We want a wind-up tin robot for museum shops and gift stores. You wind it, set it on a table, and it rolls forward while it throws sparks behind a window in its chest. No batteries. Buyers are kids from eight up, plus adults who will stand it on a desk, so I'd like the top of its head to hold a memo card when it isn't running. The arms should turn by hand and stay wherever they're put.

Plan on 30,000 a year. I need it at about 6 euros ex works, painted and assembled, tooling not included. It has to fit our standard gift box, so no more than 135 mm high and 85 mm wide over everything that sticks out, and under 100 g to stay in the cheap postage band. One winding should give at least six seconds of sparks and at least 30 cm on a smooth table.

It has to pass EN 71-1 for that age group: no sharp edges that a finger can find, and no sparks coming out where they can reach skin or a curtain. It will get rough handling. Kids will tug the key and the arms, and press it down while they push it along. How you build it and who makes the parts is up to you.

# The design

**What the toy has to do on one winding**

A child's fingers supply all the energy. It must feed a spark wheel for six seconds and roll the toy 0.3 m. For handling I allow a 30 N push or pull on the key, a 20 N tug on an arm, and a hand pressing down with 20 N, which is 10 N on each axle. The toy should weigh about 80 g, or 0.8 N.

**A body in two pressings**

Separate boxes for head, torso and legs would each need their own seams and tabs, and 6 euros does not pay for that handwork. I draw the figure, all but its arms, as a front and a back shell, each about 21 mm deep. Left and right halves would be as shallow, but their seam would cut through the face and the chest window. With the seam at the sides, shoulders and winding shaft lie in half-round notches and need no threading through holes.

The shells are 0.25 mm DC01 steel, drawn, trimmed, pierced and painted. Their skin is about 15,000 mm², so they weigh 15,000 × 0.25 × 0.00785 = 29 g. Sheet of 0.5 mm would add another 29 g and break the 100 g limit. The front shell laps 2.3 mm over the back one, with 0.2 mm between them, so a finger can't get behind the cut edge.

**Key at the hip, every shaft parallel**

The floor axles run across the body. A key in the back would need a right-angle gear stage. A key at the left hip keeps all shafts parallel between two flat plates, at the cost of width: it reaches 38.3 mm from the middle, against 35.9 mm for the arm.

One frame carries everything, from the axles 6 mm above the floor to the spark wheel at 60 mm. A separate spark unit would need its own plates and a coupling. The plates are 0.46 mm steel, 12.6 mm apart: 1.9 mm for the fine gear beside the main wheel, 2.3 mm for the main wheel, 7.94 mm for the spring and 0.46 mm of clearance. Two ribs beside the winding shaft stiffen each plate against the key load.

**The mainspring**

The strip is 7.94 × 0.25 mm, with a bending stiffness of 206,000 × 7.94 × 0.25³ / 12 = 2,130 N mm². Wound solid, a middle turn closes from 6.76 to 4.97 mm radius, a change of 0.0533 per mm. That gives 114 N mm at a strain of 0.125 × 0.0533 = 0.67%, or 1,370 MPa, high but usual for hardened strip of some 1,900 MPa. At 9 mm from the axis each finger pushes 114 / 18 = 6 N.

The spring's outer end is looped round a fixed post. A spring click on the winding shaft drives the main wheel, so the key turns while the toy runs. A toothed barrel round the spring with a ratchet on the frame would let the key stand still, but costs another large part.

**Getting sparks from a slow spring**

Three gear stages, 40:10, 50:10 and 40:10, step the speed up 80 times. At a mean 16 rpm of the main wheel, the 8 mm spark wheel turns at 1,280 rpm and its rim moves at 0.54 m/s. On the shaft before it, the rim would do only 0.13 m/s, which I expect to give faint sparks.

Taking 66% efficiency, the spark wheel gets 114 / 80 × 0.66 = 0.94 N mm. A standard 2.4 × 5 mm lighter flint, pressed on with 0.14 N at an assumed friction of 0.5, takes 0.07 × 4 = 0.28 N mm. The surplus would make the toy race and run down early. Two rubber shoes on the spark shaft therefore swing out and drag in a fixed steel drum.

The spark wheel is three hardened C45 discs, 2.7 mm wide together, so it covers the 2.4 mm flint. It sits about 9 mm behind a red polycarbonate pane of a flame-resistant grade. The flint holder and spark pinion are flame-resistant PA6.

**Rolling**

The main wheel is 29.5 mm from the rear axle, too far for a direct mesh, so one idler bridges the gap to a 10-tooth pinion. The axle turns four times as fast as the main wheel: 4 × π × 12 = 151 mm for each turn. I allow 0.3 N mm to roll the toy. The rear tyres can pass 0.4 N × 0.6 × 6 mm = 1.4 N mm before they slip.

The flint asks 0.28 × 80 / 0.66 = 34 N mm of the spring, and the wheels a little more. The toy stops at about a third of peak torque, after some 2.3 of the spring's 3.7 turns: 0.35 m.

**Arms that stay put**

A coil spring inside each shoulder pulls the arm's boss against the body with about 5.6 N. At a friction of 0.15 and a mean radius of 4 mm this holds 3.4 N mm. A 6 g arm with all its weight in the hand asks 0.06 × 36 = 2.2 N mm. A nylon bush carries the headed stud. Each arm is two drawn halves, the outer rim rolled over the inner so that its cut edge lies flat on the side toward the body.

**Card holder**

The antenna is a close coil of 0.8 mm stainless wire whose turns grip a card. Its ends are bent over inside the cap.

**Processes at 30,000 a year**

This volume pays for press tools, moulds and heading dies. Sheet parts are stamped or drawn, pins and axles cold-headed, and gears moulded, with wheel and pinion as one on the two shafts that carry both. Acetal gears run against PA6 ones, because unlike plastics wear less. Bearings are plain punched holes and fixed studs, lightly oiled. The flint, one small rivet and the raw stock are bought. There is no wiring.

**Assembly and service**

The motor is built flat on its cover plate, closed, loaded with flint and run bare. The arms go into the back shell's notches, then the motor, held by three folded tabs. The front shell closes over them. The ears and the sole plate each tie both shells with folded tabs, and the key is crimped on last. There are no screws. The price of that is service: a new flint means bending tabs open, so the toy is in effect not repairable.

**Check against the brief**

- Height, 135 mm: met, 119.6 mm over the antenna.
- Width, 85 mm: met, about 74 mm over right arm and key.
- Mass, 100 g: estimated at 80 g, to be weighed.
- Distance, 0.3 m: 0.35 m estimated, to be tested. The flint's friction is assumed.
- Sparks for six seconds: about 8.5 s estimated, to be tested. It depends on how the rubber shoes grip, and on whether a flint pressed with only 0.14 N sparks visibly, which a bench trial must show first.
- Arms stay where put: to be tested, since the 3.4 N mm rests on an assumed friction. Missed in part for the left arm, which swings through 284° between two contacts with the key, and must be lifted about 22° before the key can turn. To swing free it would have to end some 17 mm from its shoulder, or the key would have to go into the back with a right-angle stage, so I ask the buyer: is the left arm acceptable as it is?
- Memo card: to be tested with real card.
- EN 71-1: not met as drawn, and to be tested once the sparks are shut in. Two 4.8 mm holes in the back of the head, needed to fold the ears' tabs, the 7 mm hole round the winding shaft and the openings underneath are where a spark could escape. Before release a sheet-steel hood, which the model still lacks, must enclose the spark wheel and open only onto the pane. Its fit round the flint and the driving gear has to be worked out and its tightness tested in the dark. Sharp edges are open too: the cut edges of key, lap and underside must be deburred and pass the standard's edge test.
- Rough handling: the axle ends see 5 N × 5.2 mm / 0.40 mm³ = 65 MPa, or 130 MPa with the whole hand over one axle, which is safe, as even soft C10C yields only near 200 MPa. The gears are not shown to be safe: pushed backward when fully wound, the tyres can pass 20 N × 0.6 × 6 mm = 72 N mm, or 29 N on the axle pinion's teeth, against 11 N from the spring. Stronger teeth or a slipping clutch must be worked out before release. The key's crimp under 30 N, and the thin shells where they hold the shoulders under 20 N and the motor's tabs under the key's 30 N and the pressing hand's 20 N, are to be tested.
- 30,000 a year: met, as some 120 a working day is far below what presses and moulds make.
- 6 euros: not costed; parts and assembly hours must be priced before tooling. Two-piece body, folded tabs, shared pillars and studs, and the turning key serve it.

The sole clears the table by only 0.75 mm and the wheelbase is 22 mm under a tall body, so this is a toy for smooth tables, not carpet.

design.py (build123d, millimetres) builds the pieces and their assembly, and ends with product, the parts list, where each made piece names the folder of its shop programs. Its other words: bodies: what moves as one, the first standing still; joins: how the copies of a body hold; joints: a tree, each at 0 in the pose drawn; stops: copies that meet at the end of a range; couples: gears, screws, belts and cables; followers: pushed along until they touch; rolls: how it runs on the floor; springs: their two ends; order: each copy with the way it comes from, and how far; show: about six seconds of the product at work; along: threaded on before the wire is fixed; bends: pressed aside as the other moves; yearly: how many are made in a year; spec: the ratings, loads, sizes and flows of such a product; drives: what moves each axis. Part 1 of 2:

FILE: design.py
"""A wind-up tinplate robot that rolls and throws sparks behind its chest pane."""

from functools import cache
from math import acos, asin, atan2, ceil, copysign, cos, degrees, dist, pi, radians, sin, sqrt, tan

from build123d import *


# Outlines are lists of corners (u, v, radius), anticlockwise.

# ---- Body shells: x across, y from the seam (front is -y), z from the floor
TIN = 0.25
LAP_PLAY = 0.2
LAP = TIN + LAP_PLAY  # how far the front shell's lap stands proud
LAP_RAMP_Y, LAP_Y, LAP_END_Y, BACK_RIM_Y = -2.0, -1.3, 1.4, -0.9
SOLE_Z, FOOT_EDGE_R = 1.0, 3.2
TOE_Z, TOE_R, ANKLE_R, ANKLE_SLOPE = 7.6, 6.5, 2.5, 48
FOOT_X, LEG_X = 21.9, 17.1
FOOT_PLAN = [(0, 13.6, 2.2), (3.6, 17.2, 5), (10.5, 18.4, 16), (FOOT_X, 17.8, 6.5)]  # groove, lip, crown, corner
LEG_PLAN = [(0, 12.1, 1.9), (2.3, 13.9, 1.5), (9.5, 14.4, 30), (LEG_X, 13.9, 3.2)]
HIP_PLAN = [(0, 13.6, 2), (1, 13.8, 3), *LEG_PLAN[2:]]  # the groove has run out
GROOVE_Z, GROOVE_END_L = 34.8, 2
ANKLE_STEP = FOOT_X - LEG_X
HIP_Z, HIP_R = 38.6, 1.3
TORSO_W, CHEST_Y, BACK_Y, NECK_Z = 45.2, -19.9, 19.4, 73
TORSO_CORNER_R, BELLY_R, TORSO_EDGE_R = 4.3, 3.6, 3.9
HEAD_W, HEAD_D, HEAD_Z, HEAD_CORNER_R, HEAD_EDGE_R = 27, 27.6, 95.9, 3.3, 3
JAW_Z, JAW_R, NECK_R = 79.2, 8, 2.4
NECK_ROOT_Z, NECK_W, NECK_FRONT_Y, NECK_BACK_Y = 71.6, 31.2, -15, 17.6
CAP_W, CAP_D, CAP_Z, CAP_CORNER_R, CAP_EDGE_R, CAP_ROOT_R = 16, 17.6, 108.2, 3.2, 2.9, 0.8
CAP_ROOT_D = 19.8
NOSE_Z, NOSE_LENGTH, NOSE_TIP_R, NOSE_R, NOSE_TIP_OUT, NOSE_OUT, NOSE_ROOT_R = 77.4, 12.2, 1.3, 4.6, 0.7, 2, 1
PANE_Z, PANE_W, PANE_H, PANE_T = 55.5, 34, 24.2, 0.75
RECESS_W, RECESS_H, RECESS_R, RECESS_DEEP, RECESS_EDGE_R, RECESS_FLOOR_R = 35.9, 26, 1.6, 1.1, 0.5, 0.2
WINDOW_W, WINDOW_H = 32, 22  # the opening behind the pane
TONGUE_H, TONGUE_X, TONGUE_SLOT_X = 5.8, 18.9, 18.1
PANEL_Z, PANEL_W, PANEL_H, PANEL_R, PANEL_OUT, PANEL_EDGE_R = 56.2, 31, 16.2, 4, 0.7, 0.8
SEAT_DEEP = 0.45  # the sunk seats of the motor's three tabs
TOP_TAB_Z, TOP_TAB_W, TOP_TAB_END_Z = 70.6, 5.2, 65.8
SIDE_TAB_Z, SIDE_TAB_W, SIDE_TAB_END_X = 44.3, 4.4, 1.4
EYE_X, EYE_Z, EYE_HOLE_D = 7.9, 86.3, 2.6
SOCKET_D, SOCKET_DEEP, SOCKET_SLOPE = 8, 0.6, 40  # the eyes lie in sunk seats
EAR_Z, EAR_D, EAR_TAB_W = 84.6, 10.2, 4
TOOL_HOLE_X, TOOL_HOLE_D = 9.8, 4.8  # a hook folds the ears' tabs through these
ANTENNA_HOLE_Y, ANTENNA_HOLE_Z, ANTENNA_HOLE_D = -4.6, 100.2, 1.3
SHOULDER_Z, SHOULDER_NOTCH_D = 63, 4.6
ARBOR_Y, ARBOR_Z, HIP_HOLE_D = 1.8, 34, 7
OPENING_D, WHEEL_NOTCH_D, WHEEL_ROOM = 20, 32.8, 1.1  # underside, with room each side of a wheel
SOLE_TAB_X, SOLE_TAB_Y, SOLE_TAB_W = 17, 5, 2.5
SLOT_PLAY = 0.2
SOCKET_Y = SOCKET_DEEP - HEAD_D / 2
EYES = [Location(Plane((x, SOCKET_Y, EYE_Z), x_dir=(1, 0, 0), z_dir=(0, -1, 0))) for x in (-EYE_X, EYE_X)]

# ---- Arms: (u, v) from the shoulder's axis, as the left arm hangs; z across the arm
ARM_X = 29.3  # the plane where the halves meet
RIGHT_ARM_POSE = -34
LEFT_ARM_RANGE, KEY_CLEAR = (-3, 281), 22  # from the upright key round to it again; lifted so far, the arm clears the turning key
SHOULDER, BICEPS, ELBOW, FOREARM, WRIST, HAND = (0, 0), (7.7, -4.6), (13.2, -9.3), (13.2, -16.7), (12.2, -24), (10.8, -34.6)
ARM_RIM = [(SHOULDER, 9.1), ((-1, -15.6), -6.3), (WRIST, 8.5), ((2, -29.5), -3), (HAND, 6.6), ((20.6, -31.9), -3), (WRIST, 8.5), (ELBOW, 8.8)]
ARM_BALLS = [(SHOULDER, 7.4, 6.6), (BICEPS, 6.3, 5.6), (ELBOW, 7, 6), (FOREARM, 6.4, 5.7), (WRIST, 6.9, 5.9)]  # centre, radius, height
ARM_CREASE_R, ARM_END_R = 1.2, 0.5  # between the balls, and where hand and boss meet them
HAND_R, HAND_H, HAND_EDGE_R, HAND_DRAFT, HAND_TILT, DISH_R, DISH_DEEP = 5.3, 3.9, 1.7, 8, 6, 2.5, 0.45
BOSS_D, BOSS_EDGE_R = 14, 1
BOSS_H = ARM_X - TORSO_W / 2 - LAP
HEM_W, HEM_PLAY = 1, 0.1  # the rolled rim reaches this far in
STUD_NECK_D, STUD_PILOT_D, STUD_PILOT_L, STUD_HEAD_D, STUD_HEAD_H, STUD_TAIL_D = 3, 4.2, 1, 7, 0.9, 2.2
BUSH_D, BUSH_FLANGE_D, BUSH_FLANGE_T, BUSH_CONE, BUSH_PILOT_L = 4.4, 8.4, 1, (1, 0.5), 1.5
BUSH_NOSE_L = 0.4  # on the loose arm it holds a gap open for the shell's wall
FRICTION_WIRE, FRICTION_D, FRICTION_COILS, FRICTION_FREE, FRICTION_FITTED = 0.5, 5.5, 3, 7, 3.7  # shoulder spring, 5.6 N
STUD_L = LAP + TIN + BUSH_FLANGE_T + FRICTION_FITTED

# ---- Face, ears, antenna, key
BEZEL_D, BEZEL_H, BEZEL_FLOOR_D = 7.7, 1, 5.4
EYE_D, EYE_H, EYE_SHANK_D = 5.2, 1.4, 2.5
EAR_H, EAR_EDGE_R, EAR_DOME_D, EAR_DOME_H, EAR_TAB_L = 5.6, 1.5, 6.4, 0.8, 2.4
ANTENNA_WIRE, COIL_D, COIL_TURNS, COIL_PITCH = 0.8, 11.4, 5, 0.9
COIL_Y, ANTENNA_BEND_R, ANTENNA_LEG_X, ANTENNA_HOOK_X = -2.2, 1.2, 9, 6
ANTENNA_TAILS = [(215, 5.2), (140, 4.9)]  # way and length: clinched against the cap's front wall, the rear leg's downward and the front leg's upward
COIL_PRELOAD = 20  # degrees that the coil is wound further than it sits: it presses on the cap with 1.7 N
KEY_T, KEY_X, KEY_HUB_L, KEY_HUB_W = 0.91, 25, 9, 6
KEY_LOBE = [(0, 6.2, 6.5), (6, 11.7, 6.5), (13.6, 11.3, 4), (13.1, 4, 3.3)]
KEY_STRAP, KEY_SLIT_W, KEY_SLIT_L = (2.5, 4.8), 1, 9  # slits as wide as a punch
KEY_GRIP, KEY_PLAY = 0.02, 0.1  # on each flat, after and before the straps are crimped

# ---- Motor: places are (y, z)
FRAME_X, FRAME_T, FRAME_BEND_R = 6.3, 0.46, 0.4  # inner faces at +-FRAME_X, under the side tabs
FRAME_HALF_D, FRAME_FOOT_Y, FRAME_Z, WEB_Y, LUG_Y, LUG_W, LUG_L = 11.3, 13.7, 3, 2, 11.5, 3, 2.6
FRAME_TOP_Z, WEB_BACK_Y, FRAME_BACK_Y = 72.3, 18.3, BACK_Y - SEAT_DEEP - TIN - 0.02
RIB_Y, RIB_L, RIB_W, RIB_H, EMBOSS_R = 4.5, 18, 1.2, 0.9, 0.5  # a rib each side of the arbor takes a push or pull on the key
PLATE_WINDOWS = [[(9.5, 51, 2), (15, 51, 2), (15, 65, 2), (9.5, 65, 2)], [(-8.3, 10, 2), (-1, 10, 2), (-1, 19, 2), (-8.3, 19, 2)]]  # they lighten the plates
FOOT_LUG_W, FOOT_LUG_Z, FOOT_LUG_TAPER, FOOT_LUG_PLAY = 3, 0.9, 0.6, 0.3  # a lug of each plate stands in a slot of the sole
PILLAR_D, TENON_D, TENON_PLAY = 2.4, 1.6, 0.05
FOOT_PILLAR, BACK_PILLAR, TOP_PILLAR = (-5.5, 5.5), (9.3, 24.2), (-3, 69.8)
HEAD_FLARE, HEAD_H = 0.7, 0.35  # how far a riveted end spreads, and its height
END_PLAY, PIVOT_PLAY, ARBOR_PLAY = 0.15, 0.1, 0.06
JOURNAL_D, POINT_X, POINT_L, POINT_D = 1.5, -8.1, 1, 0.5  # the gears turn on fixed studs, whose points find the frame's holes
MODULE, FINE_MODULE = 0.5, 0.4  # what meshes with the main wheel, and the two fast stages
PRESSURE_ANGLE, BACKLASH, SHIFT, PINION_TIP = 20, 0.05, 0.3, 0.95  # pinions are shifted out and topped to so many modules, wheels shifted in
MAIN_TEETH, SECOND_TEETH, THIRD_TEETH, IDLER_TEETH, LEAVES = 40, 50, 40, 38, 10
SECOND_X, MAIN_X, MAIN_W, FINE_W = -5.9, -4.4, 2.3, 1.1  # near faces and widths of the wheels
IDLER_SETBACK = 0.5  # from the main wheel's face: the mainspring's outer coils swing past the idler's teeth
GEAR_WEB_T, GEAR_RIM_T, GEAR_HUB_D, LEAD_IN = 1.2, 1.1, 3.1, 0.3
GATE_R, DIMPLE_D, DIMPLE_DEEP = 2.7, 1.6, 0.4  # the gates of the wheels lie sunk in their webs
SECOND_LEAN, THIRD_LEAN, SPARK_LEAN = 78, 90, 170  # ways from shaft to shaft
ARBOR_AF, ARBOR_D, ARBOR_END_X = 3, 3.9, 33
ARBOR_SQUARE_X, ARBOR_TURN = 8, 45  # start of the square
ARBOR_CORE_D, ARBOR_SEAT_D, CLICK_AF, ARBOR_PIVOT_D, ARBOR_TAIL_X = 6, 3, 2.2, 2, -8.8
SPRING_W, SPRING_T, SPRING_X, SPRING_HALVES, SPRING_TAIL, SPRING_TURN = 7.94, 0.25, 2.1, 24, 7.8, 192
SPRING_STEP, SPRING_FLARE = 0.3, 0.0055  # run down, each half turn grows by a step, and the outer half opens out, so that all are strained alike
HOOK_R, HOOK_FLOOR, SPRING_PLAY = 1, 1.72, 0.03  # the inner end hooks on a step of the arbor; turned backward it slips, and catches again
LOOP_ANGLE, LOOP_LAP, LOOP_RIVET_V = 45, 4.2, 2.6  # the outer loop, riveted shut
RIVET_D, RIVET_HEAD_D, RIVET_HEAD_H, RIVET_HOLE_D = 1.2, 2.1, 0.72, 1.3  # a bought solid rivet
CLICK_T, CLICK_HUB_W, CLICK_ARM, CLICK_ROOT, CLICK_KNEE, CLICK_TIP_L, CLICK_ANGLE = 0.3, 6.4, (4.2, 5.8), 4.8, 1.8, 1.8, 30
CLICK_PRELOAD = 5  # degrees that the tips are bent further than they sit
CLICK_WINDOWS, CLICK_WINDOW_L, CLICK_RAMP_L, CLICK_ROOM = 6, 1.35, 0.35, (0.4, 0.9)  # each tip presses on its window's ramp, and has room to swing in and out
SPARK_D, SPARK_T, SPARK_DISCS, SPARK_X, SPARK_AF = 8, 0.9, 3, -1, 3.4  # the spark wheel is a stack of discs on a hexagon, wider than the flint
SPARK_TEETH, SPARK_TOOTH_H, SPARK_RAKE, SPARK_GRIP = 20, 0.5, 8, 0.04  # hooked saw teeth that come to an edge, staggered from disc to disc
SLEEVE_PLAY, SLEEVE_STEP_X = 0.2, -3.3  # beyond the mesh the spark pinion's bore is wider, as the discs squeeze its sleeve
DRUM_BORE, DRUM_H, DRUM_EDGE_R, SPARK_STUD_X = 16.6, 4.7, 0.6, 4.9  # the governor's drum, and the shoulder of the stud that holds it
GOVERNOR_X, GOVERNOR_W, GOVERNOR_HUB_D, GOVERNOR_GRIP, GOVERNOR_GAP = 1.7, 3.9, 5.8, 0.2, 0.3
GOVERNOR_ARM_R, GOVERNOR_ARM_T, GOVERNOR_ARM_ANGLE, GOVERNOR_SPOKE_W, GOVERNOR_SLIT = 7.2, 1, 42, 2.6, 1
SHOE_PAD_ANGLE, SHOE_PAD_H = 9, 0.8  # each shoe drags with a pad at its heel, where its weight has leverage
FLINT_D, FLINT_L, FLINT_LEAN, FLINT_LIFT = 2.4, 5, 245, 1  # a standard lighter flint, 2.4 x 5, under the wheel
FLINT_WIRE, FLINT_SPRING_D, FLINT_COILS, FLINT_FREE, FLINT_FITTED = 0.15, 2.3, 24, 12, 5.5  # 0.14 N on a new flint, 0.08 N when 3 mm are worn off
HOLDER_D, HOLDER_BORE, HOLDER_GAP, HOLDER_BOSS_D, HOLDER_WEB_T, HOLDER_DRAFT = 4.4, 2.5, 0.5, 4.4, 1.2, 1
HOLDER_EYE, HOLDER_PEG = (15, 3.7), (9.6, 3.7)  # along and beside the flint: a boss on a pillar, and a peg in the cover
PLUG_BORE, PLUG_L, PLUG_GRIP, PLUG_HEAD_D, PLUG_HEAD_H, PLUG_STEM_D = 2.65, 2.5, 0.05, 3.6, 0.8, 1.6
AXLE_Y, AXLE_D, AXLE_L, AXLE_END_D, PINION_SEAT_D, AXLE_BODY_D, AXLE_GRIP = 11, 1.8, 25.2, 1.6, 2, 2.6, 0.05  # each knurl passes the holes before its seat
WHEEL_X, WHEEL_D, WHEEL_W, WHEEL_HUB_D, TYRE_SEAT_D = 12.3, 12, 3, 4.4, 8.6
TYRE_GRIP, TYRE_RIB_W, TYRE_RIB_H, TYRE_KEYS, TYRE_KEY_W = 0.4, 1, 0.6, 4, 1.5  # a notched rib of the wheel lies in the tyre
SOLE_D, SOLE_HOOK_L, SOLE_PAD = 26, 10.4, (16.4, 7, 0.9)  # a hook folds the sole's tabs through two windows so long; a raised pad has the motor's slots
SOLE_EDGE_X = SOLE_TAB_X - 0.6
TAB_STAND = BACK_Y - SEAT_DEEP + FRAME_T / 2 - FRAME_BACK_Y
RUN_X = FRAME_X - END_PLAY
MAIN_BACK_X = MAIN_X + MAIN_W
GEAR_END_X = MAIN_BACK_X + END_PLAY
GEAR_STUD_X = GEAR_END_X + END_PLAY
CLICK_X = MAIN_BACK_X - GEAR_WEB_T - 0.05 - CLICK_T
CORE_X = MAIN_BACK_X + 0.05
SPRING_BEND_R, HOOK_WRAP = HOOK_R + SPRING_T / 2, SPRING_TURN - ARBOR_TURN - 90
HUB_X = FRAME_X + FRAME_T + 2 * END_PLAY
SPARK_W = SPARK_DISCS * SPARK_T
FLINT_BACK = SPARK_D / 2 + FLINT_L
HOLDER_END = FLINT_BACK + FLINT_FITTED + PLUG_L


def mesh_distance(module, teeth, shift=0):
    """The centre distance of two gears, from the sums of their teeth and shifts."""
    return module * (teeth / 2 + shift)


def at_angle(radius, angle, centre=(0, 0)):
    return (centre[0] + radius * cos(radians(angle)), centre[1] + radius * sin(radians(angle)))


def bearing(start, end):
    return degrees(atan2(end[1] - start[1], end[0] - start[0]))


def between(start, end, first, second):
    """The place at those two distances from start and end, to the right of the way."""
    span = dist(start, end)
    return at_angle(first, bearing(start, end) - degrees(acos((first**2 + span**2 - second**2) / (2 * first * span))), start)


def beside_flint(place):
    """The place (y, z) so far along the flint from the spark wheel's axis, and so far beside it."""
    return at_angle(place[1], FLINT_LEAN + 90, at_angle(place[0], FLINT_LEAN, SPARK))


ARBOR = (ARBOR_Y, ARBOR_Z)
SECOND = at_angle(mesh_distance(MODULE, MAIN_TEETH + LEAVES), SECOND_LEAN, ARBOR)
THIRD = at_angle(mesh_distance(FINE_MODULE, SECOND_TEETH + LEAVES), THIRD_LEAN, SECOND)
SPARK = at_angle(mesh_distance(FINE_MODULE, THIRD_TEETH + LEAVES), SPARK_LEAN, THIRD)
DRIVE_AXLE, FRONT_AXLE = (AXLE_Y, WHEEL_D / 2), (-AXLE_Y, WHEEL_D / 2)
IDLER = between(ARBOR, DRIVE_AXLE, mesh_distance(MODULE, MAIN_TEETH + IDLER_TEETH, -SHIFT), mesh_distance(MODULE, IDLER_TEETH + LEAVES, SHIFT))
GEAR_STUDS = [SECOND, THIRD, IDLER]
SPRING_RADII = [(ARBOR_CORE_D + SPRING_T) / 2 + SPRING_PLAY + SPRING_STEP * k + SPRING_FLARE * max(k - SPRING_HALVES / 2, 0) ** 2 for k in range(SPRING_HALVES)]
SPRING_END_R = SPRING_RADII[0] + 2 * (sum(SPRING_RADII[1::2]) - sum(SPRING_RADII[::2]))
SPRING_LOOP_R = (PILLAR_D + SPRING_T) / 2 + 0.05
LOOP_STEP = SPRING_T + 0.02  # from the tail to the end that lies on it
LOOP_RETURN = (2 * SPRING_LOOP_R - LOOP_STEP - (SPRING_LOOP_R + SPRING_BEND_R) * (1 - cos(radians(LOOP_ANGLE)))) / sin(radians(LOOP_ANGLE))
SPRING_POST = at_angle(SPRING_TAIL, SPRING_TURN + 90, at_angle(SPRING_END_R + SPRING_LOOP_R, SPRING_TURN, ARBOR))
PILLARS = [SPRING_POST, beside_flint(HOLDER_EYE), BACK_PILLAR, FOOT_PILLAR, TOP_PILLAR]


def turns(corners):
    """Each corner with the ways in and out of it, and its turn (left is positive)."""
    points = [Vector(c[0], c[1]) for c in corners]
    for k, corner in enumerate(corners):
        way_in = (points[k] - points[k - 1]).normalized()
        way_out = (points[(k + 1) % len(points)] - points[k]).normalized()
        turn = atan2(way_in.cross(way_out).Z, way_in.dot(way_out))
        yield points[k], corner[2] if len(corner) > 2 else 0, way_in, way_out, turn


def inset(corners, by):
    """The outline moved inward by a wall's thickness."""
    moved = []
    for point, radius, way_in, way_out, turn in turns(corners):
        point += (Vector(0, 0, 1).cross(way_in) - way_in * tan(turn / 2)) * by
        moved.append((point.X, point.Y, radius and max(radius - by * (1 if turn > 0 else -1), 0)))
    return moved


def outline(corners, plane=Plane.XY):
    """The face inside an outline of lines and tangent arcs."""
    stops, edges = [], []
    for point, radius, way_in, way_out, turn in turns(corners):
        reach = radius * tan(abs(turn) / 2)
        stops.append((point - way_in * reach, point + way_out * reach))
        if reach:
            edges.append(Edge.make_tangent_arc(stops[-1][0], way_in, stops[-1][1]))
        else:
            edges.append(None)
    wire = []
    for k, arc in enumerate(edges):
        start, end = stops[k][1], stops[(k + 1) % len(stops)][0]
        wire += [arc] if arc else []
        wire += [Edge.make_line(start, end)] if (end - start).length > 1e-6 else []
    return plane * Face(Wire(wire))


def oblong(u0, u1, v0, v1, radius=0):
    return [(u0, v0, radius), (u1, v0, radius), (u1, v1, radius), (u0, v1, radius)]


def mirrored(corners):
    """A whole outline from its half at +u, given from bottom to top."""
    return corners + [(-c[0], *c[1:]) for c in corners[::-1] if c[0]]


def level(part, axis, value):
    """The edges that lie in one plane."""
    k = "XYZ".index(axis)
    return [e for e in part.edges() if all(abs(tuple(e @ s)[k] - value) < 1e-4 for s in (0, 0.5, 1))]


def within(edges, x, y):
    """The edges whose middles lie inside +-x and +-y."""
    return [e for e in edges if abs((e @ 0.5).X) < x + 0.01 and abs((e @ 0.5).Y) < y + 0.01]


def flat_at(part, y):
    """The largest flat face at y."""
    return part.faces().filter_by(Plane.XZ).filter_by_position(Axis.Y, y - 0.01, y + 0.01).sort_by(SortBy.AREA)[-1]


def across(y):
    """The plane of (x, z) at y; its normal points forward."""
    return Plane.XZ.offset(-y)


def leg_plan(share, other=FOOT_PLAN):
    """The plan of both legs (share 0), of both feet or the hips (share 1), or between."""
    quarter = [tuple(a + (b - a) * share for a, b in zip(*pair)) for pair in zip(LEG_PLAN, other)]
    return mirrored([(x, -y, r) for x, y, r in quarter] + quarter[::-1])


def ankle_sections(wall):
    """Sections over the round of the toe, the slope of the instep, and the hollow of the ankle."""
    slope = radians(ANKLE_SLOPE)
    instep = ANKLE_STEP - (TOE_R + ANKLE_R) * (1 - cos(slope))
    top = TOE_Z + (TOE_R + ANKLE_R) * sin(slope) + instep / tan(slope)
    leans = [slope * k / 3 for k in range(4)]
    toe = [(ANKLE_STEP - TOE_R * (1 - cos(a)), TOE_Z + TOE_R * sin(a), a) for a in leans]
    ankle = [(ANKLE_R * (1 - cos(a)), top - ANKLE_R * sin(a), a) for a in leans[::-1]]
    return [
        [outline(inset(leg_plan(out / ANKLE_STEP), wall * cos(a)), Plane.XY.offset(z - wall * sin(a))) for out, z, a in rows]
        for rows in (toe, [toe[-1], ankle[0]], ankle)
    ]


@cache
def body_form(wall):
    """Feet, legs, torso, head and cap as one solid, that far inside the skin."""

    def tier(width, y0, y1, radius, z):
        return outline(inset(oblong(-width / 2, width / 2, y0, y1, radius), wall), Plane.XY.offset(z))

    hip, neck, crown, top, sole = HIP_Z + wall, NECK_Z - wall, HEAD_Z - wall, CAP_Z - wall, SOLE_Z + wall
    toe, instep, ankle = ankle_sections(wall)
    groove_end = [outline(inset(leg_plan(share, HIP_PLAN), wall), Plane.XY.offset(GROOVE_Z + wall / 2 + GROOVE_END_L * k / 2)) for k, share in enumerate((0, 0.3, 1))]
    with BuildPart() as head:
        jaw = tier(HEAD_W, -HEAD_D / 2, HEAD_D / 2, HEAD_CORNER_R, JAW_Z)
        loft([tier(NECK_W, NECK_FRONT_Y, NECK_BACK_Y, HEAD_CORNER_R + 1.5, NECK_ROOT_Z), jaw])
        extrude(jaw, crown - JAW_Z, dir=(0, 0, 1))
        fillet(level(head, "Z", JAW_Z), JAW_R + wall)
        fillet(level(head, "Z", crown), HEAD_EDGE_R - wall)
        loft([tier(CAP_W, -CAP_ROOT_D / 2, CAP_ROOT_D / 2, CAP_CORNER_R, crown), tier(CAP_W, -CAP_D / 2, CAP_D / 2, CAP_CORNER_R, top)])
        fillet(level(head, "Z", top), CAP_EDGE_R - wall)
        fillet(within(level(head, "Z", crown), CAP_W / 2, CAP_ROOT_D / 2), CAP_ROOT_R + wall)
    with BuildPart() as form:
        extrude(tier(TORSO_W, CHEST_Y, BACK_Y, TORSO_CORNER_R, hip), neck - hip, dir=(0, 0, 1))
        fillet(level(form, "Z", hip), BELLY_R - wall)
        fillet(level(form, "Z", neck), TORSO_EDGE_R - wall)
        torso = form.part
        add(head.part)
        fillet(new_edges(torso, head.part, combined=form.part), NECK_R + wall)
        extrude(groove_end[-1], hip - groove_end[-1].center().Z, dir=(0, 0, 1))
        fillet(within(level(form, "Z", hip), LEG_X, LEG_PLAN[2][1]), HIP_R + wall)
        loft(groove_end)
        extrude(ankle[-1], groove_end[0].center().Z - ankle[-1].center().Z, dir=(0, 0, 1))
        for sections in (ankle, instep, toe):
            loft(sections)
        extrude(toe[0], TOE_Z - sole, dir=(0, 0, -1))
        fillet(level(form, "Z", sole), FOOT_EDGE_R - wall)
    return form.part


def seam(wall, y):
    """The body's outline at the seam, that far inside the skin, laid at y."""
    toe_z = TOE_Z + TOE_R * tan(radians(ANKLE_SLOPE / 2))
    neck_x = HEAD_W / 2 + (NECK_W - HEAD_W) / 2 * (JAW_Z - NECK_Z) / (JAW_Z - NECK_ROOT_Z)
    half = [
        (FOOT_X, SOLE_Z, FOOT_EDGE_R),
        (FOOT_X, toe_z, TOE_R),
        (LEG_X, toe_z + ANKLE_STEP / tan(radians(ANKLE_SLOPE)), ANKLE_R),
        (LEG_X, HIP_Z, HIP_R),
        (TORSO_W / 2, HIP_Z, BELLY_R),
        (TORSO_W / 2, NECK_Z, TORSO_EDGE_R),
        (neck_x, NECK_Z, NECK_R),
        (HEAD_W / 2, JAW_Z, JAW_R),
        (HEAD_W / 2, HEAD_Z, HEAD_EDGE_R),
        (CAP_W / 2, HEAD_Z, CAP_ROOT_R),
        (CAP_W / 2, CAP_Z, CAP_EDGE_R),
    ]
    return outline(inset(mirrored(half), wall), across(y))


def pad(corners, y, height, grow, lean=45):
    """An emboss that stands on the plane at y, its walls leaning in; height runs along +y."""
    spread = abs(height) * tan(radians(lean))
    base = inset(corners, -grow * tan(radians(45 - lean / 2)))
    lift = grow if height > 0 else -grow
    with BuildPart() as emboss:
        loft([outline(inset(base, -spread), across(y - height + lift)), outline(inset(base, spread), across(y + height + lift))])
    return emboss.part


@cache
def front_form(wall):
    """The front pressing as a solid: the die's side (0), or the punch's (TIN)."""
    shift = wall * tan(atan2(LAP, LAP_Y - LAP_RAMP_Y) / 2)
    rise = (NOSE_R - NOSE_OUT) - (NOSE_TIP_R - NOSE_TIP_OUT)
    high = SOCKET_DEEP + 0.1
    socket = [(-1, high), (-1, 0), (SOCKET_D / 2, 0, 0.2), (SOCKET_D / 2 + high / tan(radians(SOCKET_SLOPE)), high)]
    ridge = Plane((0, -HEAD_D / 2 + NOSE_R - NOSE_OUT, NOSE_Z), x_dir=(1, 0, 0), z_dir=(0, -NOSE_LENGTH, -rise))
    with BuildPart() as form:
        add(body_form(wall))
        split(bisect_by=across(LAP_Y + shift))
        lap = seam(wall - LAP, LAP_Y + shift)
        loft([seam(wall + LAP / 2, LAP_RAMP_Y - (LAP_Y - LAP_RAMP_Y) / 2 + shift), lap], ruled=True)
        extrude(lap, LAP_END_Y - LAP_Y - shift, dir=(0, 1, 0))
        with BuildSketch(ridge):
            add(outline(inset([(-1, -1.2), (NOSE_R + 0.2, -0.2, 1), (NOSE_TIP_R, NOSE_LENGTH, 1.2), (-1, NOSE_LENGTH + 0.8)], wall)))
            split(bisect_by=Plane.YZ)
        face = form.part
        nose = revolve(axis=Axis(ridge.origin, ridge.y_dir), mode=Mode.PRIVATE)
        add(nose)
        fillet(new_edges(face, nose, combined=form.part), NOSE_ROOT_R + wall)
        recess = oblong(-RECESS_W / 2, RECESS_W / 2, PANE_Z - RECESS_H / 2, PANE_Z + RECESS_H / 2, RECESS_R)
        add(pad(recess, CHEST_Y, RECESS_DEEP, wall, 35), mode=Mode.SUBTRACT)
        fillet(flat_at(form, CHEST_Y + wall).inner_wires()[0].edges(), RECESS_EDGE_R - wall)
        fillet(flat_at(form, CHEST_Y + RECESS_DEEP + wall).edges(), RECESS_FLOOR_R + wall)
        with Locations(*EYES):
            add(turned([(max(r, 0), *rest) for r, *rest in inset(socket, -wall)]), mode=Mode.SUBTRACT)
    return form.part


@cache
def back_form(wall):
    """The back pressing as a solid: the die's side (0), or the punch's (TIN)."""
    panel = oblong(-PANEL_W / 2, PANEL_W / 2, PANEL_Z - PANEL_H / 2, PANEL_Z + PANEL_H / 2, PANEL_R)
    half = TOP_TAB_W / 2 + 0.9
    top_seat = oblong(-half, half, TOP_TAB_END_Z - 0.9, NECK_Z + 4, half - 0.1)
    side_seat = oblong(-FRAME_X - 1.6, FRAME_X + 1.6, SIDE_TAB_Z - SIDE_TAB_W / 2 - 0.9, SIDE_TAB_Z + SIDE_TAB_W / 2 + 0.9, 1)
    with BuildPart() as form:
        add(body_form(wall))
        split(bisect_by=across(BACK_RIM_Y), keep=Keep.BOTTOM)
        add(pad(panel, BACK_Y, PANEL_OUT, -wall))
        fillet(flat_at(form, BACK_Y - wall).inner_wires()[0].edges(), PANEL_EDGE_R + wall)
        fillet(flat_at(form, BACK_Y + PANEL_OUT - wall).edges(), PANEL_EDGE_R + TIN - wall)
        for seat in (top_seat, side_seat):
            add(pad(seat, BACK_Y, -SEAT_DEEP, wall), mode=Mode.SUBTRACT)
    return form.part


def side_piercings(way):
    """What is punched through the sides of a shell, in (y, z); way is -1 in front, 1 behind."""
    ear_y = sorted((way * (EAR_D / 2 - 0.9), way * (EAR_D / 2 + 0.1)))

    def notch(y, z, r):
        return [(-way * 2, z - r, 0), (y + way * r, z - r, r), (y + way * r, z + r, r), (-way * 2, z + r, 0)]

    return {
        "ear": oblong(*ear_y, EAR_Z - (EAR_TAB_W + SLOT_PLAY) / 2, EAR_Z + (EAR_TAB_W + SLOT_PLAY) / 2, 0.15),
        "shoulder": notch(0, SHOULDER_Z, SHOULDER_NOTCH_D / 2),
        "hip": notch(ARBOR_Y, ARBOR_Z, HIP_HOLE_D / 2),
    }


def sole_piercings(way):
    """The opening for the wheels and two slots for the sole, in (x, y)."""
    lap_x, edge_x, wheel_x = SOLE_TAB_X + 0.6, WHEEL_X + WHEEL_W / 2 + WHEEL_ROOM, WHEEL_X - WHEEL_W / 2 - WHEEL_ROOM
    opening = [(lap_x, -2.4, 0.5), (lap_x, 2.4, 0.5), (edge_x, 2.4, 0.5), (edge_x, WHEEL_NOTCH_D / 2, 0.8), (wheel_x, WHEEL_NOTCH_D / 2, 0.8), (wheel_x, OPENING_D / 2, 0.8)]
    opening = mirrored([(x, way * y, r) for x, y, r in opening][::way])
    half = (SOLE_TAB_W + 0.5) / 2
    return [opening] + [oblong(x - 0.25, x + 0.25, way * SOLE_TAB_Y - half, way * SOLE_TAB_Y + half, 0.15) for x in (-SOLE_TAB_X, SOLE_TAB_X)]


def chest_window():
    """The opening behind the pane, with a notch at each side for its tongues, in (x, z)."""
    w, h, slot = WINDOW_W / 2, WINDOW_H / 2, (TONGUE_H + SLOT_PLAY) / 2
    half = [(w, -h, 1), (w, -slot, 0.3), (TONGUE_SLOT_X, -slot, 0.3), (TONGUE_SLOT_X, slot, 0.3), (w, slot, 0.3), (w, h, 1)]
    return mirrored([(x, PANE_Z + z, r) for x, z, r in half])


def tab_slots():
    """The three slots for the motor's tabs, in (x, z)."""
    top, side = (TOP_TAB_W + SLOT_PLAY) / 2, (SIDE_TAB_W + SLOT_PLAY) / 2
    slots = [oblong(x - 0.35, x + 0.35, SIDE_TAB_Z - side, SIDE_TAB_Z + side, 0.15) for x in (-FRAME_X - FRAME_T / 2, FRAME_X + FRAME_T / 2)]
    return slots + [oblong(-top, top, TOP_TAB_Z - 0.12, TOP_TAB_Z + 0.58, 0.15)]


def shell(form, way):
    """A drawn shell, with what both shells have punched in sides and underside."""
    with BuildPart() as pressing:
        add(form(0))
        add(form(TIN), mode=Mode.SUBTRACT)
        for name, hole in side_piercings(way).items():
            extrude(outline(hole, Plane.YZ), TORSO_W, dir=(1, 0, 0), both=name != "hip", mode=Mode.SUBTRACT)
        for hole in sole_piercings(way):
            extrude(outline(hole), SOLE_Z + 1, dir=(0, 0, 1), mode=Mode.SUBTRACT)
    return pressing.part


def make_front_shell():
    with BuildPart() as front:
        add(shell(front_form, -1))
        extrude(outline(chest_window(), across(CHEST_Y - 1)), 4, dir=(0, 1, 0), mode=Mode.SUBTRACT)
        with BuildSketch(across(SOCKET_Y)):
            with Locations((-EYE_X, EYE_Z), (EYE_X, EYE_Z)):
                Circle(EYE_HOLE_D / 2)
        extrude(amount=1, both=True, mode=Mode.SUBTRACT)
        with BuildSketch(Plane.YZ):
            with Locations((ANTENNA_HOLE_Y, ANTENNA_HOLE_Z)):
                Circle(ANTENNA_HOLE_D / 2)
        extrude(amount=CAP_W, both=True, mode=Mode.SUBTRACT)
    return front.part


def make_back_shell():
    with BuildPart() as back:
        add(shell(back_form, 1))
        for slot in tab_slots():
            extrude(outline(slot, across(BACK_Y + 1)), 4, dir=(0, -1, 0), mode=Mode.SUBTRACT)
        with BuildSketch(across(HEAD_D / 2)):
            with Locations((-TOOL_HOLE_X, EAR_Z), (TOOL_HOLE_X, EAR_Z)):
                Circle(TOOL_HOLE_D / 2)
        extrude(amount=2, both=True, mode=Mode.SUBTRACT)
    return back.part


def belt(wheels):
    """The outline that wraps round circles (centre, radius); a negative radius is a hollow."""
    ways = [radians(bearing(a, b)) - asin((rb - ra) / dist(a, b)) for (a, ra), (b, rb) in zip(wheels, wheels[1:] + wheels[:1])]
    corners = []
    for k, (centre, radius) in enumerate(wheels):
        side = 1 if radius > 0 else -1
        turn = side * (side * (ways[k] - ways[k - 1]) % (2 * pi))
        count = ceil(abs(turn) / (pi / 2))
        for n in range(count):
            corners.append((*at_angle(radius / cos(turn / count / 2), degrees(ways[k - 1] + turn * (n + 0.5) / count) - 90, centre), abs(radius)))
    return corners


@cache
def arm_form(wall, boss):
    """The raised part of an arm half, that far inside its skin: a chain of balls and the dished hand; an inner half has the boss."""
    dish = inset([(-1, HAND_H + 1), (-1, HAND_H - DISH_DEEP), (DISH_R, HAND_H - DISH_DEEP, 1.5), (DISH_R + 2.4, HAND_H + 1)], -wall)
    with BuildPart() as hand:
        extrude(outline(inset(belt([(HAND, HAND_R), (WRIST, HAND_R - 0.6)]), wall), Plane.XY.offset(-2)), HAND_H + 2 - wall, dir=(0, 0, 1), taper=HAND_DRAFT)
        fillet(level(hand, "Z", HAND_H - wall), HAND_EDGE_R - wall)
        with Locations(HAND):
            add(turned([(max(r, 0), *rest) for r, *rest in dish]), mode=Mode.SUBTRACT)
    ends = [hand.part.rotate(Axis((*HAND, 0), (1, 0, 0)), HAND_TILT)]
    if boss:
        r, top = BOSS_D / 2 - wall, BOSS_H - wall
        ends.append(turned([(0, -1.5), (r, -1.5), (r, top, BOSS_EDGE_R - wall), (0, top)]).rotate(Axis.Z, 150))
    with BuildPart() as form:
        for centre, radius, height in ARM_BALLS[boss:]:
            with Locations(Plane((*centre, height - radius), x_dir=(0, 0, -1), z_dir=(1, 0, 0))):
                Sphere(radius - wall)
        split(bisect_by=Plane.XY.offset(-0.5))
        fillet([e for e in form.edges() if (e @ 0.5).Z > 0], ARM_CREASE_R + wall)
        for end in ends:
            balls = form.part
            add(end)
            split(bisect_by=Plane.XY.offset(-0.4))
            fillet([e for e in new_edges(balls, end, combined=form.part) if (e @ 0.5).Z > -0.39], ARM_END_R + wall)
    return form.part


def arm_outside(boss, hem=None):
    """An arm half as a solid, raised toward +z from its flange at z = 0 to TIN; hem is "rolled", "open", or None on an inner half."""
    low = {"rolled": -2 * TIN, "open": -TIN - HEM_W + 0.05, None: 0}[hem]
    with BuildPart() as solid:
        add(arm_form(0, boss))
        split(bisect_by=Plane.XY.offset(TIN / 2))
        with BuildPart() as flange:
            extrude(outline(inset(belt(ARM_RIM), 0 if hem else TIN + HEM_PLAY), Plane.XY.offset(low)), TIN - low, dir=(0, 0, 1))
            if hem:
                fillet(level(flange, "Z", TIN) + level(flange, "Z", -2 * TIN), TIN + 0.1)
    return solid.part


def arm_half(boss, hem=None):
    rim = belt(ARM_RIM)
    with BuildPart() as half:
        add(arm_outside(boss, hem))
        add(arm_form(TIN, boss), mode=Mode.SUBTRACT)
        if hem:
            extrude(outline(inset(rim, TIN)), TIN if hem == "rolled" else 2, dir=(0, 0, -1), mode=Mode.SUBTRACT)
            extrude(outline(inset(rim, HEM_W)), 2, dir=(0, 0, -1), mode=Mode.SUBTRACT)
        if boss:
            Cylinder(STUD_TAIL_D / 2 + 0.05, 3 * BOSS_H, mode=Mode.SUBTRACT)
    return half.part


def flipped(part):
    with BuildPart() as other_hand:
        add(mirror(part, about=Plane.XY, mode=Mode.PRIVATE))
    return other_hand.part


def make_left_outer_arm(hem="rolled"):
    return arm_half(False, hem)


def make_right_outer_arm(hem="rolled"):
    return flipped(arm_half(False, hem))


def make_left_inner_arm():
    return flipped(arm_half(True))


def make_right_inner_arm():
    return arm_half(True)


def turned(profile):
    """A piece revolved about z from its outline in (r, z)."""
    with BuildPart() as piece:
        revolve(outline(profile, Plane.XZ), axis=Axis.Z)
    return piece.part


def rivet_end(diameter, z, way, riveted):
    """The corners of a tail from z outward: upset to a head, or straight with the same metal."""
    r, head = diameter / 2, (diameter + HEAD_FLARE) / 2
    if riveted:
        return [(r, z), (head, z), (head, z + way * HEAD_H, 0.2), (0, z + way * HEAD_H)]
    end = z + way * HEAD_H * (head / r) ** 2
    return [(r, end - way * 0.2), (r - 0.2, end), (0, end)]


def stud_profile(riveted=True):
    """The head, the spring's pilot, the neck that carries the bush, and the tail."""
    base = -STUD_L - STUD_HEAD_H
    head = [(0, base), (STUD_HEAD_D / 2, base, 0.4), (STUD_HEAD_D / 2, -STUD_L), (STUD_PILOT_D / 2, -STUD_L)]
    neck = [(STUD_PILOT_D / 2, STUD_PILOT_L - STUD_L, 0.2), (STUD_NECK_D / 2, STUD_PILOT_L - STUD_L), (STUD_NECK_D / 2, 0), (STUD_TAIL_D / 2, 0)]
    return head + neck + rivet_end(STUD_TAIL_D, TIN, 1, riveted)


def make_shoulder_stud(riveted=True):
    return turned(stud_profile(riveted))


def make_shoulder_bush():
    """The spring presses its flange, z = 0, on the inside of both shells; a cone leads their walls in, and the nose lies in their notches."""
    bore, r, flange, (cone_w, cone_h) = (STUD_NECK_D + PIVOT_PLAY) / 2, BUSH_D / 2, BUSH_FLANGE_D / 2, BUSH_CONE
    back, end = -BUSH_FLANGE_T, -BUSH_FLANGE_T - BUSH_PILOT_L
    pilot = [(bore, end + 0.2), (bore + 0.15, end), (r - 0.1, end), (r, back)]
    return turned(pilot + [(flange, back), (flange, -cone_h), (flange - cone_w, 0), (r, 0), (r, BUSH_NOSE_L), (bore, BUSH_NOSE_L)])


def make_shoulder_spring():
    return turned(oblong(FRICTION_D / 2 - FRICTION_WIRE, FRICTION_D / 2, 0, FRICTION_FITTED))


def rivet(grip):
    """A round-headed solid rivet as set, from z = 0 to -grip."""
    r, head = RIVET_D / 2, RIVET_HEAD_D / 2
    ball = (head**2 + RIVET_HEAD_H**2) / (2 * RIVET_HEAD_H)
    with BuildPart() as piece:
        with BuildSketch(Plane.XZ):
            with BuildLine():
                Polyline((head, 0), (r, 0), (r, -grip), (head, -grip))
                RadiusArc((head, -grip), (0, -grip - RIVET_HEAD_H), ball)
                Line((0, -grip - RIVET_HEAD_H), (0, RIVET_HEAD_H))
                RadiusArc((0, RIVET_HEAD_H), (head, 0), ball)
            make_face()
        revolve(axis=Axis.Z)
    return piece.part


def make_spring_rivet():
    return rivet(LOOP_STEP + SPRING_T)


def band(path, thickness):
    """The section of a bent strip, from the corners of its middle line."""
    sides = []
    for by in (-thickness / 2, thickness / 2):
        first = at_angle(by, bearing(path[0], path[1]) + 90, path[0])
        last = at_angle(by, bearing(path[-2], path[-1]) + 90, path[-1])
        sides.append([first, *inset(path, by)[1:-1], last] if len(path) > 2 else [first, last])
    return sides[0] + sides[1][::-1]


def bezel_path():
    floor, top, rim = TIN / 2, BEZEL_H - TIN / 2, (BEZEL_D - TIN) / 2
    return [(EYE_HOLE_D / 2, floor), (BEZEL_FLOOR_D / 2, floor, 0.3), (BEZEL_FLOOR_D / 2 + 0.25, top, 0.35), (rim, top, 0.45), (rim, 0)]


def make_eye_bezel():
    return turned(band(bezel_path(), TIN))


def eye_profile(riveted=True):
    tail = rivet_end(EYE_SHANK_D, -TIN, -1, riveted)[::-1]
    dome = [(EYE_D / 2, TIN, 0.15), (EYE_D / 2, TIN + 0.65 * EYE_H, 0.6), (EYE_D / 5, TIN + EYE_H, 3), (0, TIN + EYE_H)]
    return tail + [(EYE_SHANK_D / 2, TIN)] + dome


def make_eye(riveted=True):
    return turned(eye_profile(riveted))


def ear_path(folded=True):
    """The ear's middle line in (r, z), from the end of a tab to the top of the dome; z = 0 is its rim."""
    r, top, under = (EAR_D - TIN) / 2, EAR_H - TIN / 2, -LAP - 1.5 * TIN
    tab = [(r - EAR_TAB_L, under), (r, under, 0.25)] if folded else [(r, under - 0.85 * EAR_TAB_L)]
    return tab + [(r, top, EAR_EDGE_R - TIN / 2), (EAR_DOME_D / 2, top, 0.6), (EAR_DOME_D / 2 - 1.3, top + EAR_DOME_H, 1.5), (0, top + EAR_DOME_H)]


def make_ear(folded=True):
    with BuildPart() as ear:
        add(turned(band(ear_path(folded), TIN)))
        for v0, v1 in ((-EAR_D, -EAR_TAB_W / 2), (EAR_TAB_W / 2, EAR_D)):
            extrude(outline(oblong(-EAR_D, EAR_D, v0, v1)), EAR_H, dir=(0, 0, -1), mode=Mode.SUBTRACT)
    return ear.part


def antenna_legs(clinched=True):
    """The corners of both legs, each from the coil through a hole of the cap to its tail, which is straight until it is clinched."""
    z, hole, legs = CAP_Z + ANTENNA_WIRE / 2, (ANTENNA_HOLE_Y, ANTENNA_HOLE_Z), []
    for way, y, (angle, length) in zip((-1, 1), (COIL_Y, COIL_Y - COIL_TURNS * COIL_PITCH), ANTENNA_TAILS):
        if clinched:
            tail = [(way * ANTENNA_HOOK_X, *hole), (way * ANTENNA_HOOK_X, *at_angle(length, angle, hole))]
        else:
            tail = [(way * (ANTENNA_HOOK_X - length + (2 - pi / 2) * ANTENNA_BEND_R), *hole)]
        legs.append([(0, y, z), (way * ANTENNA_LEG_X, y, z), (way * ANTENNA_LEG_X, *hole), *tail])
    return legs


def make_antenna(clinched=True):
    radius, legs = (COIL_D - ANTENNA_WIRE) / 2, antenna_legs(clinched)
    with BuildPart() as antenna:
        coil = Edge.make_helix(COIL_PITCH, COIL_PITCH / 2, radius)
        start = Plane(Vector(legs[0][0]) + Vector(0, 0, radius), x_dir=(0, 0, -1), z_dir=(0, -1, 0))
        paths = [start * Pos(0, 0, k * COIL_PITCH / 2) * Rot(0, 0, 180 * k) * coil for k in range(2 * COIL_TURNS)]
        for leg in legs:
            with BuildLine(mode=Mode.PRIVATE) as line:
                FilletPolyline(*leg, radius=ANTENNA_BEND_R)
            paths.append(line.wire())
        for k, path in enumerate(paths):
            with BuildSketch(Plane(path @ 0, z_dir=(1, 0, 0)), mode=Mode.PRIVATE) as wire:
                Circle(ANTENNA_WIRE / 2)
            sweep(wire.sketch, path, is_frenet=k < 2 * COIL_TURNS)
    return antenna.part


def pane_outline():
    w, h, tongue = PANE_W / 2, PANE_H / 2, TONGUE_H / 2
    return mirrored([(w, -h, 1), (w, -tongue, 0.5), (TONGUE_X, -tongue, 0.8), (TONGUE_X, tongue, 0.8), (w, tongue, 0.5), (w, h, 1)])


def make_chest_pane():
    with BuildPart() as pane:
        extrude(outline(pane_outline()), PANE_T, dir=(0, 0, 1))
    return pane.part


def key_outline():
    lobe = KEY_LOBE + [(KEY_HUB_L, KEY_HUB_W / 2, 0.6)]
    return [(u, -v, r) for u, v, r in lobe] + lobe[::-1]

def key_slits():
    return [oblong(u, u + KEY_SLIT_W, -KEY_SLIT_L / 2, KEY_SLIT_L / 2, 0.45) for u in (KEY_STRAP[0] - KEY_SLIT_W, KEY_STRAP[1])]


def key_strap(way, crimped, reach=KEY_SLIT_L / 2):
    """The middle line of a strap, in (v, z): a vee that grips two flats of the arbor."""
    peak = (ARBOR_AF / 2 + (-KEY_GRIP if crimped else KEY_PLAY) + KEY_T / 2) * sqrt(2)
    return [(-reach, 0), (-peak, 0, KEY_T), (0, way * peak, KEY_T / 2 + 0.4), (peak, 0, KEY_T), (reach, 0)]


def make_key(crimped=True):
    """x runs along the arbor, y across the lobes."""
    with BuildPart() as key:
        extrude(outline(key_outline()), KEY_T / 2, both=True)
        extrude(outline(oblong(-1, KEY_HUB_L + 1, -3.4, 3.4)), KEY_T, both=True, mode=Mode.SUBTRACT)
        for u0, u1, way in ((-1, KEY_STRAP[0] - 0.5, -1), (KEY_STRAP[0] - 0.5, KEY_STRAP[1] + 0.5, 1), (KEY_STRAP[1] + 0.5, KEY_HUB_L + 1, -1)):
            extrude(outline(band(key_strap(way, crimped), KEY_T), Plane.YZ.offset(u0)), u1 - u0, dir=(1, 0, 0))
        extrude(outline(key_outline()), ARBOR_D, both=True, mode=Mode.INTERSECT)
        for slit in key_slits():
            extrude(outline(slit), ARBOR_D, both=True, mode=Mode.SUBTRACT)
    return key.part


def sole_outline(tabs=()):
    """The sole from below, cut back for the four wheels; tabs are further corners along its side."""
    x, y = WHEEL_X - WHEEL_W / 2 - WHEEL_ROOM, AXLE_Y - 4.4
    end = [(SOLE_EDGE_X, y, 0.5), (x, y, 0.6), (x, SOLE_D / 2, 1.5)]
    return mirrored([*((u, -v, r) for u, v, r in end[::-1]), *tabs, *end])


def sole_windows():
    return [oblong(x - 2, x + 2, -SOLE_HOOK_L / 2, SOLE_HOOK_L / 2, 0.6) for x in (-WHEEL_X, WHEEL_X)]


def sole_slots():
    """The slots for the two lugs of the motor's foot, in (x, y)."""
    u, v = (FRAME_T + FOOT_LUG_PLAY) / 2, (FOOT_LUG_W + FOOT_LUG_PLAY) / 2
    return [oblong(x - u, x + u, -v, v, 0.15) for x in (-FRAME_X - FRAME_T / 2, FRAME_X + FRAME_T / 2)]


def raised(plane, length, width, height):
    """An emboss that stands on a plane: a flat top of that length and width with round corners, and walls at 45 degrees."""
    top = oblong(-length / 2, length / 2, -width / 2, width / 2, EMBOSS_R)
    with BuildPart() as emboss:
        loft([outline(inset(top, -height), plane), outline(top, plane.offset(height))])
    return emboss.part


def embossed(sheet, plane, thickness, *sizes):
    """The sheet with an emboss raised from its face in that plane."""
    with BuildPart() as piece:
        add(sheet)
        add(raised(plane, *sizes))
        add(raised(plane.offset(-thickness), *sizes), mode=Mode.SUBTRACT)
    return piece.part


def sole_tab(folded):
    """The middle line of a tab of the sole, in (x, z)."""
    low, high, length = SOLE_Z - TIN / 2, SOLE_Z + 1.5 * TIN, 1.8
    end = [(SOLE_TAB_X, high, TIN), (SOLE_TAB_X - length, high)] if folded else [(SOLE_TAB_X, high + length - 0.1)]
    return [(SOLE_EDGE_X - 1, low), (SOLE_TAB_X, low, TIN)] + end


def make_sole(folded=True):
    with BuildPart() as sole:
        extrude(outline(sole_outline(), Plane.XY.offset(SOLE_Z)), TIN, dir=(0, 0, -1))
        for y in (-SOLE_TAB_Y, SOLE_TAB_Y):
            extrude(outline(band(sole_tab(folded), TIN), across(y)), SOLE_TAB_W / 2, both=True)
        mirror(about=Plane.YZ)
        add(embossed(sole.part, Plane.XY.offset(SOLE_Z), TIN, *SOLE_PAD), mode=Mode.REPLACE)
        for window in sole_windows() + sole_slots():
            extrude(outline(window), 3 * SOLE_Z, both=True, mode=Mode.SUBTRACT)
    return sole.part


# ---- The motor. Round pieces have their axis along z, which is the robot's x.


def plate_outline(top):
    """A side plate in (y, z), with the given corners along its top edge, from back to front."""
    ledge = SIDE_TAB_Z - SIDE_TAB_W / 2 - 1.1
    toe = [(FRAME_FOOT_Y, FRAME_Z, 2), (FRAME_FOOT_Y, 9, 2), (FRAME_HALF_D, 11.5, 2)]
    lug = [(FOOT_LUG_W / 2 - FOOT_LUG_TAPER, FOOT_LUG_Z, 0.3), (FOOT_LUG_W / 2, FOOT_LUG_Z + FOOT_LUG_TAPER, 0.3), (FOOT_LUG_W / 2, FRAME_Z, 0.3)]
    foot = [*((-y, z, r) for y, z, r in (lug + toe)[::-1]), *lug, *toe, (FRAME_HALF_D, ledge, 1), (FRAME_BACK_Y, ledge, 0.3), (FRAME_BACK_Y, 49, 0.3), (WEB_BACK_Y, 50, 0.3)]
    return foot + top + [(-9, FRAME_TOP_Z, 2), (-9, 52, 2), (-FRAME_HALF_D, 49, 2)]


def frame_top():
    root = TOP_TAB_Z - FRAME_BEND_R
    return [(WEB_BACK_Y, root), (WEB_Y, root), (WEB_Y, root - 1, 0.4), (WEB_Y - 1, root - 1, 0.4), (WEB_Y - 1, FRAME_TOP_Z, 1)]


def cover_top():
    return [(WEB_BACK_Y, TOP_TAB_Z - 1, 1), (WEB_BACK_Y - 2.5, FRAME_TOP_Z, 1)]


def plate_holes(way):
    """(place, diameter) of every round hole in the frame's side (way -1) or the cover (1)."""
    arbor_d, stud_d = (ARBOR_PIVOT_D, JOURNAL_D) if way < 0 else (ARBOR_D, TENON_D)
    holes = [(ARBOR, arbor_d + ARBOR_PLAY)]
    holes += [(place, stud_d + TENON_PLAY) for place in (*GEAR_STUDS, SPARK)]
    holes += [(place, AXLE_D + PIVOT_PLAY) for place in (DRIVE_AXLE, FRONT_AXLE)]
    holes += [(beside_flint(HOLDER_PEG), TENON_D + PIVOT_PLAY)] if way > 0 else []
    return holes + [(place, TENON_D + TENON_PLAY) for place in PILLARS]


def rib_places():
    return [(ARBOR_Y + side * RIB_Y, ARBOR_Z) for side in (-1, 1)]


def lug_slot():
    return oblong(LUG_Y - LUG_W / 2 - 0.1, LUG_Y + LUG_W / 2 + 0.1, TOP_TAB_Z - 0.1, TOP_TAB_Z + FRAME_T + 0.1, 0.2)


def tab(root, along, toward, stand, length, width, folded):
    """A round-ended tab of the frame: it stands out from root, and is folded over by length."""
    plane, bend = Plane(root, x_dir=along, z_dir=Vector(along).cross(Vector(toward))), FRAME_T / 2 + 0.1
    if folded:
        path = [(-1, 0), (stand, 0, bend), (stand, length - width / 2)]
    else:
        path = [(-1, 0), (tab_length(stand, length) - width / 2, 0)]
    with BuildPart() as piece:
        extrude(outline(band(path, FRAME_T), plane), width / 2, both=True)
        with Locations(Plane(plane.from_local_coords(path[-1]), z_dir=along if folded else toward)):
            end = Cylinder(width / 2, FRAME_T, mode=Mode.PRIVATE)
        add(end.split(Plane(plane.from_local_coords(path[-1]), z_dir=toward if folded else along)))
    return piece.part


def tab_length(stand, length):
    """The developed length of a tab."""
    return stand + length - (2 - pi / 2) * (FRAME_T / 2 + 0.1)


def side_plate(way, top, folded):
    """The frame's side (way -1) or the cover (1), with its ribs and its tab for the back shell."""
    plane, x = Plane.YZ.offset(way * FRAME_X), way * (FRAME_X + FRAME_T / 2)
    with BuildPart() as plate:
        extrude(outline(plate_outline(top), plane), FRAME_T, dir=(way, 0, 0))
        add(tab((x, FRAME_BACK_Y, SIDE_TAB_Z), (0, 1, 0), (-way, 0, 0), TAB_STAND, abs(x) - SIDE_TAB_END_X, SIDE_TAB_W, folded))
        for place in rib_places():
            face = Plane((way * (FRAME_X + FRAME_T), *place), x_dir=(0, 0, 1), z_dir=(way, 0, 0))
            add(embossed(plate.part, face, FRAME_T, RIB_L, RIB_W, RIB_H), mode=Mode.REPLACE)
        with BuildSketch(plane):
            for place, diameter in plate_holes(way):
                with Locations(place):
                    Circle(diameter / 2)
            for hole in PLATE_WINDOWS:
                add(outline(hole))
            if way > 0:
                add(outline(lug_slot()))
        extrude(amount=1, both=True, mode=Mode.SUBTRACT)
    return plate.part


def make_motor_frame(folded=True):
    x, z = -FRAME_X - FRAME_T / 2, TOP_TAB_Z + FRAME_T / 2
    web = [(x, TOP_TAB_Z - FRAME_BEND_R - 0.5), (x, z, FRAME_BEND_R + FRAME_T / 2), (FRAME_X, z)]
    with BuildPart() as frame:
        add(side_plate(-1, frame_top(), folded))
        extrude(outline(band(web, FRAME_T), across(WEB_Y)), WEB_BACK_Y - WEB_Y, dir=(0, 1, 0))
        add(tab((0, FRAME_BACK_Y, z), (0, 1, 0), (0, 0, -1), TAB_STAND, z - TOP_TAB_END_Z, TOP_TAB_W, folded))
        add(tab((FRAME_X, LUG_Y, z), (1, 0, 0), (0, 0, -1), 1.5 * FRAME_T, LUG_L, LUG_W, folded))
    return frame.part


def make_motor_cover(folded=True):
    return side_plate(1, cover_top(), folded)


def pillar_profile(riveted=True):
    half = [(PILLAR_D / 2, FRAME_X), (TENON_D / 2, FRAME_X)] + rivet_end(TENON_D, FRAME_X + FRAME_T, 1, riveted)
    return [(c[0], -c[1], *c[2:]) for c in half[::-1]] + half


def make_pillar(riveted=True):
    return turned(pillar_profile(riveted))


def point(diameter, z):
    """The corners of a pointed end at z, from the axis."""
    return [(0, z), ((diameter - JOURNAL_D + POINT_D) / 2, z), (diameter / 2, z + POINT_L)]


def fixed_stud_profile(shoulder, seat, riveted):
    """A point, a journal up to the shoulder, a body that stands on the seat, and a tenon that is riveted over the cover."""
    body = [(JOURNAL_D / 2, shoulder), (PILLAR_D / 2, shoulder), (PILLAR_D / 2, seat), (TENON_D / 2, seat)]
    return point(JOURNAL_D, POINT_X) + body + rivet_end(TENON_D, FRAME_X + FRAME_T, 1, riveted)


def gear_stud_profile(riveted=True):
    return fixed_stud_profile(GEAR_STUD_X, FRAME_X, riveted)


def make_gear_stud(riveted=True):
    return turned(gear_stud_profile(riveted))


def spark_stud_profile(riveted=True):
    return fixed_stud_profile(SPARK_STUD_X, FRAME_X - TIN, riveted)


def make_spark_stud(riveted=True):
    return turned(spark_stud_profile(riveted))  # it clamps the governor's drum to the cover


def axle_profile(middle=()):
    """An axle steps down from its journals to the knurled ends that carry the wheels."""
    r, z, step = AXLE_END_D / 2, AXLE_L / 2, HUB_X - 0.1
    half = [(AXLE_D / 2, step - 0.1), (r, step + 0.1), (r, z - LEAD_IN), (r - LEAD_IN, z), (0, z)]
    return [(u, -v) for u, v in half[::-1]] + list(middle) + half


def drive_axle_profile():
    """The pinion is pressed on a knurl up to the body, whose other end runs against the cover."""
    journal, seat, body = AXLE_D / 2, PINION_SEAT_D / 2, AXLE_BODY_D / 2
    return axle_profile([(journal, SECOND_X), (seat, SECOND_X + LEAD_IN), (seat, GEAR_STUD_X), (body, GEAR_STUD_X), (body, RUN_X, 0.2), (journal, RUN_X)])


def make_drive_axle():
    return turned(drive_axle_profile())


def make_front_axle():
    return turned(axle_profile())


def arbor_profile():
    pivot, seat, core, r = ARBOR_PIVOT_D / 2, ARBOR_SEAT_D / 2, ARBOR_CORE_D / 2, ARBOR_D / 2
    tail = point(ARBOR_PIVOT_D, ARBOR_TAIL_X) + [(pivot, -RUN_X), (seat - 0.2, -RUN_X), (seat, 0.2 - RUN_X), (seat, CORE_X)]
    middle = [(core - LEAD_IN, CORE_X), (core, CORE_X + LEAD_IN), (core, RUN_X, 0.3), (r, RUN_X)]
    return tail + middle + [(r, ARBOR_END_X - 0.4), (r - 0.4, ARBOR_END_X), (0, ARBOR_END_X)]


def hook_step():
    """The section of the step in the arbor's core. Its wall is square to the pull."""
    wall, top, out = HOOK_R - SPRING_PLAY, ARBOR_CORE_D / 2, ARBOR_CORE_D / 2 + 0.5
    return [(wall, HOOK_FLOOR), (out, HOOK_FLOOR), (out, out), (-0.1, out), (-0.1, top), (wall, top, HOOK_R)]


def make_winding_arbor(staked=True):
    with BuildPart() as arbor:
        add(turned(arbor_profile()))
        for flats, z0, z1 in ((CLICK_AF, -RUN_X, CLICK_X + CLICK_T), (ARBOR_AF, ARBOR_SQUARE_X, ARBOR_END_X)):
            with BuildSketch(Plane.XY.offset(z0)):
                Circle(ARBOR_D)
                Rectangle(flats, flats, mode=Mode.SUBTRACT)
            extrude(amount=z1 - z0, mode=Mode.SUBTRACT)
        extrude(outline(hook_step(), Plane.XY.offset(CORE_X)), RUN_X - CORE_X, dir=(0, 0, 1), mode=Mode.SUBTRACT)
        if staked:
            with BuildSketch(Plane.XY.offset(CLICK_X)):
                RectangleRounded(CLICK_AF + 0.5, CLICK_AF + 0.5, 0.6)
            extrude(amount=-0.25)
    return arbor.part


def spring_start(by=0):
    """The tip of the mainspring's hook, so far outside the strip's middle line, and the way in which the strip leaves it."""
    return Vector(HOOK_FLOOR + SPRING_PLAY, -SPRING_BEND_R - by).rotate(Axis.Z, -HOOK_WRAP), Vector(at_angle(1, -HOOK_WRAP))
